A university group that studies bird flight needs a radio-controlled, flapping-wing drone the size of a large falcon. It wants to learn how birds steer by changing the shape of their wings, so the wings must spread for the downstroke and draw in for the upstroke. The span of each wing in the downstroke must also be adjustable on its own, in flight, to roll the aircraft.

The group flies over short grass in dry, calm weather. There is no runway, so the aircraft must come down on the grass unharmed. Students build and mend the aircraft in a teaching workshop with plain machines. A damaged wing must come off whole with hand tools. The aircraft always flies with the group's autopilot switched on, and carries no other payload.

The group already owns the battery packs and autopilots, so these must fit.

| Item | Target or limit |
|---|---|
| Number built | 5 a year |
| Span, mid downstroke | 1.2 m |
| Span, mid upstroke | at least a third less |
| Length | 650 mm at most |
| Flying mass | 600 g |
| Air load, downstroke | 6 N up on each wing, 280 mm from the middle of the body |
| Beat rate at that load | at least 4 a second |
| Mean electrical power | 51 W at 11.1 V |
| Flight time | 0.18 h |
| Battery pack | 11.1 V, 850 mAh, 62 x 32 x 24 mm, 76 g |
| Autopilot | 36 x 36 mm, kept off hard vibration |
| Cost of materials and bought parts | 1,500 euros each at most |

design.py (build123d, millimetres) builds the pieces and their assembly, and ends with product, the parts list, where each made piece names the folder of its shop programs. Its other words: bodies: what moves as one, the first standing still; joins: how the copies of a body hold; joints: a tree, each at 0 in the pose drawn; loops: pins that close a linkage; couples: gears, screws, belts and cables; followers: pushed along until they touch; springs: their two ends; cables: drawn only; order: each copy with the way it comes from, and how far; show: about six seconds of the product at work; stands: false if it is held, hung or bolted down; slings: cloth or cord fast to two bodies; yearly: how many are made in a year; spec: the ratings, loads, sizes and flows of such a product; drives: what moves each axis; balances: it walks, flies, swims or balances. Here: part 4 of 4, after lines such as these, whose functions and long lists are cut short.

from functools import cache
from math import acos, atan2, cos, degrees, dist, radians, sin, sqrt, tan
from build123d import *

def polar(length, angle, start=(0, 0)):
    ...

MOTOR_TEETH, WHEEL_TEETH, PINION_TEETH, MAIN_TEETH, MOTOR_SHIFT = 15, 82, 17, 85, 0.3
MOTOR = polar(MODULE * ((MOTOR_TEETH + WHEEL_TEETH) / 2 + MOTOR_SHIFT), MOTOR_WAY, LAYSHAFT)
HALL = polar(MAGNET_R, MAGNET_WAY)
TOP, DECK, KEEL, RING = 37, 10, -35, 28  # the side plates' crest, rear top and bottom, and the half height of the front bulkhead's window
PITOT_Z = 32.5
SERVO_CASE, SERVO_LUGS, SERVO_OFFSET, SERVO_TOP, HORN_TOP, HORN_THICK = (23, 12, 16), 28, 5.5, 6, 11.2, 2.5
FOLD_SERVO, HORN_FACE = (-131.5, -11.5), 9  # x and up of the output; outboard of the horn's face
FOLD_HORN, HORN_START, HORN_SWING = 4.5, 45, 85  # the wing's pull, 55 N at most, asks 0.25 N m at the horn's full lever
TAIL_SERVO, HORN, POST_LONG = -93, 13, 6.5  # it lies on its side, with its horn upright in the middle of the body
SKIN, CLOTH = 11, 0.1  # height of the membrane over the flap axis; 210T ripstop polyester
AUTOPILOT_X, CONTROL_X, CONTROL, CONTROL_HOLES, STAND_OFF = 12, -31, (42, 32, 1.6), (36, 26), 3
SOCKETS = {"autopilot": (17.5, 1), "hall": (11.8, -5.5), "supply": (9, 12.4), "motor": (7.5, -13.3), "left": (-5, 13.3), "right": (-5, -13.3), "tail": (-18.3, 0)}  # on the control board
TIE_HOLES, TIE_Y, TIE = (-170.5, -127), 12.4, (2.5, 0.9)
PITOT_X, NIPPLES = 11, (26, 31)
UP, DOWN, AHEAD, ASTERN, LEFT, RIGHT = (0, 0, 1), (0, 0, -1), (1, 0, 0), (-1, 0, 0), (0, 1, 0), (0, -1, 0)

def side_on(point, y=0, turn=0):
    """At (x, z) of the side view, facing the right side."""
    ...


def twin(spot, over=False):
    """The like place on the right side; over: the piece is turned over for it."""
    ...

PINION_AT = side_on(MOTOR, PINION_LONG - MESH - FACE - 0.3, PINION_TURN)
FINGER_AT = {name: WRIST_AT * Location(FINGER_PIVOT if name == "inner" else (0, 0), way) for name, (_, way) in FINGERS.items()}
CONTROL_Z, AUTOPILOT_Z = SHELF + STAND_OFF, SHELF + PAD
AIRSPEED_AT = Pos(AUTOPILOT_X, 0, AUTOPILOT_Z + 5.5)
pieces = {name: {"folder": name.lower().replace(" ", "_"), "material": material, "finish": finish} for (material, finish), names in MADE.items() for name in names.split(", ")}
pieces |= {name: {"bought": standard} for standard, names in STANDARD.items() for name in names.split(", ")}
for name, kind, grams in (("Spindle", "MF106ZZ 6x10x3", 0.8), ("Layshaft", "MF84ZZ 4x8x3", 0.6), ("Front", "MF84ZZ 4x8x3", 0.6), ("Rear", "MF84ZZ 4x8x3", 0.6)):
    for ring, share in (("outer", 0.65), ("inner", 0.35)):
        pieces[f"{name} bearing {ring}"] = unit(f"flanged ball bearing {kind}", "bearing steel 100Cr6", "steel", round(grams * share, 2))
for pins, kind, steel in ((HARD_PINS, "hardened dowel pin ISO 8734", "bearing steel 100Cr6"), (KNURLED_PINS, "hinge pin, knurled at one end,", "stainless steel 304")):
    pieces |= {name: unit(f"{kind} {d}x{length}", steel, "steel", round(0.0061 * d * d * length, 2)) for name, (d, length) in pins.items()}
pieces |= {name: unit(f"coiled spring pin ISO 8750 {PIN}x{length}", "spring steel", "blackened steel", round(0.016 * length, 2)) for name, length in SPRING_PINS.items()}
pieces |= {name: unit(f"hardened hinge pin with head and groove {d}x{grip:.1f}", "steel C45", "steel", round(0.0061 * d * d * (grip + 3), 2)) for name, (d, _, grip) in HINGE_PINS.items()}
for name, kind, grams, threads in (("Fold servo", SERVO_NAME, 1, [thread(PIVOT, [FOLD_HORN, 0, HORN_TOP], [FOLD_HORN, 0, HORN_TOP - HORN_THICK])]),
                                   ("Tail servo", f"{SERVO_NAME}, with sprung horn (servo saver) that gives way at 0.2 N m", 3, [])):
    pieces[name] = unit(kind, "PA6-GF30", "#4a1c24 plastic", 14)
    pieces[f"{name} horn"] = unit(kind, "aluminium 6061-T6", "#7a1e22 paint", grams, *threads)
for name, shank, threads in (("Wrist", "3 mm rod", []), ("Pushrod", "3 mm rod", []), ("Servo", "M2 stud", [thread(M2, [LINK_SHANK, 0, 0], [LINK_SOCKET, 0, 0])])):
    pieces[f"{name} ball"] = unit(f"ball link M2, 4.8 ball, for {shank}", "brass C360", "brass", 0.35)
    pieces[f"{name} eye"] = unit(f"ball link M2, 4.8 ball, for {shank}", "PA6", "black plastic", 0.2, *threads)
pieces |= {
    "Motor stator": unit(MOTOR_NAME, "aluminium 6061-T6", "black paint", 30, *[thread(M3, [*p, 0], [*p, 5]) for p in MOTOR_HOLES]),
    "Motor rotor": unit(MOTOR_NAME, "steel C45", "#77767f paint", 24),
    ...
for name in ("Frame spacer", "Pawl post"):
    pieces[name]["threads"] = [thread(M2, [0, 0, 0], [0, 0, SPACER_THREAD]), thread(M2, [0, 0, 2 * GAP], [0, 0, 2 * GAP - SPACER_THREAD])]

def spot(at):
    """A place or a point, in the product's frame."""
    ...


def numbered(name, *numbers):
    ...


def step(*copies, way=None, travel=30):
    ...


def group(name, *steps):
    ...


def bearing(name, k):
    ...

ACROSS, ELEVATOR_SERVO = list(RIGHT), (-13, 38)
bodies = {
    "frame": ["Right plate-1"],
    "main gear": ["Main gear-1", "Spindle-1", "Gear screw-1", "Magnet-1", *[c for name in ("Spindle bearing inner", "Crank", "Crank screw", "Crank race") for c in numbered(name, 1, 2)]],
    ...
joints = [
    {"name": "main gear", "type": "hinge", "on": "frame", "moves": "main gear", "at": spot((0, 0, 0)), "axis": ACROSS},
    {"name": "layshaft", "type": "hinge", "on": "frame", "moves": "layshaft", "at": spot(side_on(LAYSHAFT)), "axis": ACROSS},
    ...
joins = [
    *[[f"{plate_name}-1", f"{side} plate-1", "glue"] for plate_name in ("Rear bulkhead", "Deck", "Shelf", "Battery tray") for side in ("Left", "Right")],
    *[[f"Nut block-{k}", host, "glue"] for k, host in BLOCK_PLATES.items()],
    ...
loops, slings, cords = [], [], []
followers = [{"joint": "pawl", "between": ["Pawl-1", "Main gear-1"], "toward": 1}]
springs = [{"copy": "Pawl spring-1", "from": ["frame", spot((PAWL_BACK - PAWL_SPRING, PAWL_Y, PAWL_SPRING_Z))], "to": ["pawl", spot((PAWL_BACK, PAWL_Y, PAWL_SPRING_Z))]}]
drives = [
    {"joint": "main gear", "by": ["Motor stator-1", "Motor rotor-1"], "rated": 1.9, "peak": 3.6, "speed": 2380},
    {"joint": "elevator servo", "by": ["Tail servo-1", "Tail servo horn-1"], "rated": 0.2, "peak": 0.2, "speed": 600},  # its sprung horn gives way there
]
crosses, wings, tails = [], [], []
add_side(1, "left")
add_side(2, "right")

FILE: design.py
order = [
    step("Right plate-1"), step(*bearing("Spindle", 2), way=LEFT), step(*bearing("Layshaft", 2), way=LEFT),
    step(*numbered("Nut block", 3, 4), way=AHEAD), step(*numbered("Block pin", 5, 6, 7, 8), way=RIGHT),
    step("Motor stator-1", "Motor rotor-1", way=RIGHT), step(*numbered("Motor screw", 1, 2, 3, 4), way=LEFT),
    step(*numbered("Frame spacer", 1, 2, 3), "Pawl post-1", way=LEFT), step(*numbered("Frame screw", 5, 6, 7, 8), way=RIGHT),
    step("Pawl-1", way=LEFT), step("Pawl collar-1", way=LEFT),
    group("left plate", step("Left plate-1"), step(*bearing("Spindle", 1), way=RIGHT), step(*bearing("Layshaft", 1), way=RIGHT),
          step(*numbered("Nut block", 1, 2), way=AHEAD), step(*numbered("Block pin", 1, 2, 3, 4), way=LEFT), step("Sensor block-1", way=RIGHT), step("Hall switch-1", way=RIGHT)),
    step("@left plate", way=LEFT), step(*numbered("Frame screw", 1, 2, 3, 4), way=LEFT), step("Pawl spring-1", way=UP),
    step("Rear bulkhead-1", way=UP),
    group("deck", step("Deck-1"), step(*numbered("Servo post", 1, 2), way=UP), step("Tail servo-1", "Tail servo horn-1", way=RIGHT), step(*numbered("Tail servo screw", 1, 2), way=RIGHT)),
    group("shelf", step("Shelf-1"), step("Receiver-1", way=DOWN), step(*numbered("Board spacer", 1, 2, 3, 4), way=UP), step("Control board-1", way=UP),
          step(*numbered("Board screw", 1, 2, 3, 4), way=UP), step(*numbered("Board nut", 1, 2, 3, 4), way=DOWN)),
    step("@deck", way=UP), step("@shelf", way=UP), step("Battery tray-1", way=DOWN),
    # The gears go into the bonded frame from ahead, and their shafts from the side
    group("first wheel", step("Second pinion-1"), step("First wheel-1", way=RIGHT)), step("@first wheel", way=AHEAD, travel=110), step("Layshaft-1", way=LEFT),
    group("main gear", step("Main gear-1"), step("Magnet-1", way=LEFT)), step("@main gear", way=AHEAD, travel=75), step("Spindle-1", way=LEFT, travel=40), step("Gear screw-1", way=AHEAD, travel=40),
    step("Motor pinion-1", way=LEFT), step("Pinion screw-1", way=Plane(PINION_AT).x_dir),
    step("Speed controller-1", way=RIGHT, travel=10), step("Servo regulator-1", "Power module-1", way=LEFT, travel=10),
    *crosses,
    group("front bulkhead", step("Front bulkhead-1"), step(*bearing("Front", 1), way=AHEAD), step(*bearing("Front", 2), way=AHEAD), step("Pitot tube-1", way=AHEAD),
          step("Nose hoop-1", way=AHEAD)),
    step("@front bulkhead", way=AHEAD), step(*numbered("Bulkhead screw", 1, 2, 3, 4), way=AHEAD),
    *wings,
    *tails,
    step("Ridge rod-1", way=DOWN), step("Pushrod screw-1", way=RIGHT), step("Pushrod nut-1", way=LEFT, travel=8),
    step("Damping pad-1", way=UP), step("Autopilot-1", way=UP), step("Airspeed sensor-1", way=UP), {"put": numbered("Lead tie", 1, 2, 3, 4), "in_place": "tied"},
    group("battery", step("Belly skid-1"), step("Battery pad-1", way=UP), step("Battery-1", way=UP)), step("@battery", way=DOWN),
    {"put": ["Battery strap-1"], "in_place": "wound"}, step("Battery plug-1", way=DOWN),
]


def lead(d, colour, leaves, arrives, *points, body="frame", moving=0):
    """A cable through those points; the first few may lie on the moving body that it starts from."""
    path = [Vector(p) for p in points]
    ways = [Vector(leaves), *[(b - a).normalized() + (c - b).normalized() for a, b, c in zip(path, path[1:], path[2:])], Vector(arrives)]
    return {"d": d, "finish": f"{colour} plastic", "through": [[body if k < moving else "frame", spot(p), list(way.normalized())] for k, (p, way) in enumerate(zip(path, ways))]}


def cores(d, colours, leaves, arrives, first, last, *points, **more):
    """Wires side by side along one way: first apart where they start, and last apart where they end, which they turn to over the last four points."""
    turning = min(4, len(points) - 1)
    apart = [Vector(last) + (Vector(first) - Vector(last)) * min(1, k / turning) for k in range(len(points))][::-1]
    return [lead(d, colour, leaves, arrives, *[Vector(p) + gap * (k - (len(colours) - 1) / 2) for p, gap in zip(points, apart)], **more) for k, colour in enumerate(colours)]


def socket(name, *heights):
    return [(CONTROL_X + SOCKETS[name][0], SOCKETS[name][1], CONTROL_Z + CONTROL[2] + above) for above in heights]


def hose(y, nipple):
    """A bend from a port of the airspeed sensor down to a nipple of the pitot tube."""
    z, bend = AIRSPEED_AT.position.Z + 6, 11
    arc = [(polar(bend, turn, (nipple - bend, z - bend)), y * turn / 90) for turn in (90, 60, 30, 0)]
    return [(AUTOPILOT_X + 8, y, z), *[(x, across, up) for (x, up), across in arc], (nipple, 0, PITOT_Z + 6)]


def fold_servo_lead(side, s):
    """Leaves the case astern, passes near the flap axis, where the stroke only twists it, and runs ahead along the deck's edge in two ties."""
    rear, x, (tie, front_tie) = FOLD_SERVO[0] - SERVO_OFFSET - SERVO_CASE[0] / 2, CONTROL_X + SOCKETS[side][0], TIE_HOLES
    points = [(rear, 29, FOLD_SERVO[1]), (rear - 12, 34, -9), (rear - 22, 38, -3), (tie - 11, 31, 5), (tie - 7, 19.5, 10.5), (tie, 17.5, 11), (tie + 8, 17.5, 11), (front_tie - 6, 17.5, 11),
              (front_tie, 17.5, 11), (front_tie + 3, 17.5, 11), (-117, 19.5, 14.5), (-108, 20, 25), (-98, 19, 27), (-76, 17, 31), (x - 12, 14, 55), (x - 4, 13.3, 57)]
    return cores(0.9, SIGNAL, ASTERN, DOWN, (0, 0, 0.5), (2, 0, 0), *[(a, s * b, c) for a, b, c in points], *socket(side, 8, 1), body=f"{side} cross", moving=3)


# Rails: 11.1 V from the battery, 25 A lasting, through the XT30 plug, which is the main switch, to the power module, and on to the speed controller and the regulator; 17.5 A at most.
# The speed controller holds the motor to 15 A (level flight takes 13.3 A in a downstroke, 5.4 A r.m.s.) and eases it off at 3.3 V a cell. As in any flight pack, nothing can cut the radio and servos, so the flyer glides down.
# 6 V, 5 A from the regulator to the control board, which feeds the three servos (1.2 A each) and its own 3.3 V, 60 mA, for its controller and the Hall switch.
# 5 V, 2 A from the power module to the autopilot, which feeds and reads the receiver and the airspeed sensor.
# Six PWM lines run from the autopilot to the control board; it drives the speed controller and the servos, and reads the Hall switch. The motor stops when the radio is lost.
POWER, SIGNAL, PLUG_Z = ("black", "red"), ("black", "red", "white"), AUTOPILOT_Z + 8.2
cables = [
    *cores(2, POWER, ASTERN, UP, (0, -3, 0), (-5, 0, 0), (-29, 9.5, -56), (-41, 13, -47)),
    *cores(2, POWER, ASTERN, AHEAD, (0, 0, 2.4), (0, 0, 2.4), (-53, 12.5, -26), (-66, 14.5, -21), (-79, 13.5, -11), (-85, 6, -4), (-85.5, -6, -2), (-79, -14, 3), (-64, -13.5, 8)),
    *cores(1.6, SIGNAL, DOWN, (-0.7, 0, -0.7), (2.2, 0, 0), (1.6, 0, -1.6), (-48, -12.5, 1), side_on(polar(13.75, 45, MOTOR), -13).position),
    *cores(1.4, POWER, UP, UP, (2, 0, 0), (2, 0, 0), (-49, 12.5, -16), (-49, 12.5, 2)),
    *cores(1.4, POWER, UP, DOWN, (2, 0, 0), (5, 0, 0), (-44, 12.5, 14), (-42, 16, 26), (-38, 20.5, 38), (-35, 21.5, 53), (-27.5, 17.5, 61.5), *socket("supply", 11, 1)),
    *cores(0.9, ("black", "white"), UP, DOWN, (1, 0, 0), (2, 0, 0), (-42, -12.5, 15), (-40, -16, 26), (-36, -20.5, 38), (-31, -20.5, 52), (-26, -17, 57), *socket("motor", 8, 1)),
    *cores(0.9, SIGNAL, UP, DOWN, (1, 0, 0), (1.25, 0, 0), (-36.5, 12.5, -16), (-36.5, 12.5, 10), (-34, 15.5, 26), (-24, 20.5, 38), (-4, 22, 53), (6, 19.5, 58), (AUTOPILOT_X, 15.5, PLUG_Z)),
    *cores(0.7, SIGNAL, ASTERN, DOWN, (0, 0.8, 0), (0, 0.8, 0), (AUTOPILOT_X - 8, -2, PLUG_Z + 1.5), (AUTOPILOT_X - 11.5, -3, PLUG_Z + 3), (AUTOPILOT_X - 14, -9, PLUG_Z + 5), (AUTOPILOT_X - 15.5, -10, PLUG_Z)),
    *cores(0.8, ("black", *["grey"] * 6, "black"), UP, DOWN, (0, 1, 0), (0, 1, 0), (AUTOPILOT_X - 15.5, 1, PLUG_Z), (AUTOPILOT_X - 20.5, 1, PLUG_Z + 5), *socket("autopilot", 6.6, 1)),
    *cores(0.7, SIGNAL, RIGHT, DOWN, (0.8, 0, 0), (1.25, 0, 0), (-34, -6, TOP - 1.5), (-33, -13, TOP - 1.5), (-24, -20, 38), (-4, -22, 53), (6, -19.5, 58), (AUTOPILOT_X, -15.5, PLUG_Z)),
    # The Hall switch's lead is potted in its block, and tacked to the left plate
    *cores(0.6, SIGNAL, ASTERN, DOWN, (0.6, 0, 0.6), (0, 1, 0), (HALL[0] - 1.5, 5.1, HALL[1] + 0.3), (-35, 5.1, HALL[1] + 0.3), (-50, 6.5, 9), (-57, 6.5, 22), (-58, 2, 38), (-52, -5.5, 54), (-25, -5.5, 55), *socket("hall", 4, 1)),
    *cores(0.9, SIGNAL, AHEAD, DOWN, (0, 1, 0), (0, 2, 0), (TAIL_SERVO + 17, 22, 18), (-68, 20, 21), (-62, 10, 36), (-59, 2, 52), (-54, 0, 57), *socket("tail", 8, 1)),
    *fold_servo_lead("left", 1), *fold_servo_lead("right", -1),
    *[lead(2.6, "grey", AHEAD, DOWN, *hose(y, PITOT_X + z)) for y, z in zip((-3, 3), NIPPLES)],
]


def roll(turn, start):
    """A fold servo moves during the upstroke that begins at start, when its slider bears little; it holds for one downstroke, and goes back in the next upstroke."""
    return HORN_SWING * min(1, max(0, 1.5 - abs(turn - start - 270) / 180))


def beat(turn):
    twist = -4 * cos(radians(turn))
    return {"move": {"main gear": turn, "left fold servo": roll(turn, 450), "right fold servo": roll(turn, 810), "left hand twist": twist, "right hand twist": twist},
            "seconds": 1 / 12, "steady": True}


HAND_MIDDLE = FINGER_AT["middle"] * Pos(150, 0, SKIN - 2)

product = {
    "name": "Falcon flyer with flapping, folding wings",
    "yearly": 5,
    "pieces": pieces,
    "bodies": bodies,
    "joins": joins,
    "joints": joints,
    "loops": loops,
    "couples": [
        {"follows": "layshaft", "drive": "main gear", "ratio": -MAIN_TEETH / PINION_TEETH, "between": ["Second pinion-1", "Main gear-1"]},
        {"follows": "rotor", "drive": "layshaft", "ratio": -WHEEL_TEETH / MOTOR_TEETH, "between": ["Motor pinion-1", "First wheel-1"]},
    ],
    "followers": followers,
    "springs": springs,
    "slings": slings,
    "drives": drives,
    "cables": cables + cords,
    "order": order,
    "balances": True,
    "stands": False,
    "show": [*[beat(turn) for turn in range(20, 1441, 20)], *[{"move": {"elevator servo": angle}, "seconds": 0.4} for angle in (*ELEVATOR_SERVO[::-1], 0)]],
    "spec": {"size": [573, 1200, None], "grams": 600, "volts": 11.1, "watts": 51, "run_hours": 0.18,
             "loads": [*[{"on": f"{side} knuckle-1", "newtons": 6, "way": list(UP)} for side in ("Left", "Right")],
                       *[{"on": f"Middle finger-{k}", "newtons": 3.8, "way": list(UP), "at": spot(at)} for k, at in enumerate((HAND_MIDDLE, twin(HAND_MIDDLE)), 1)]]},
}
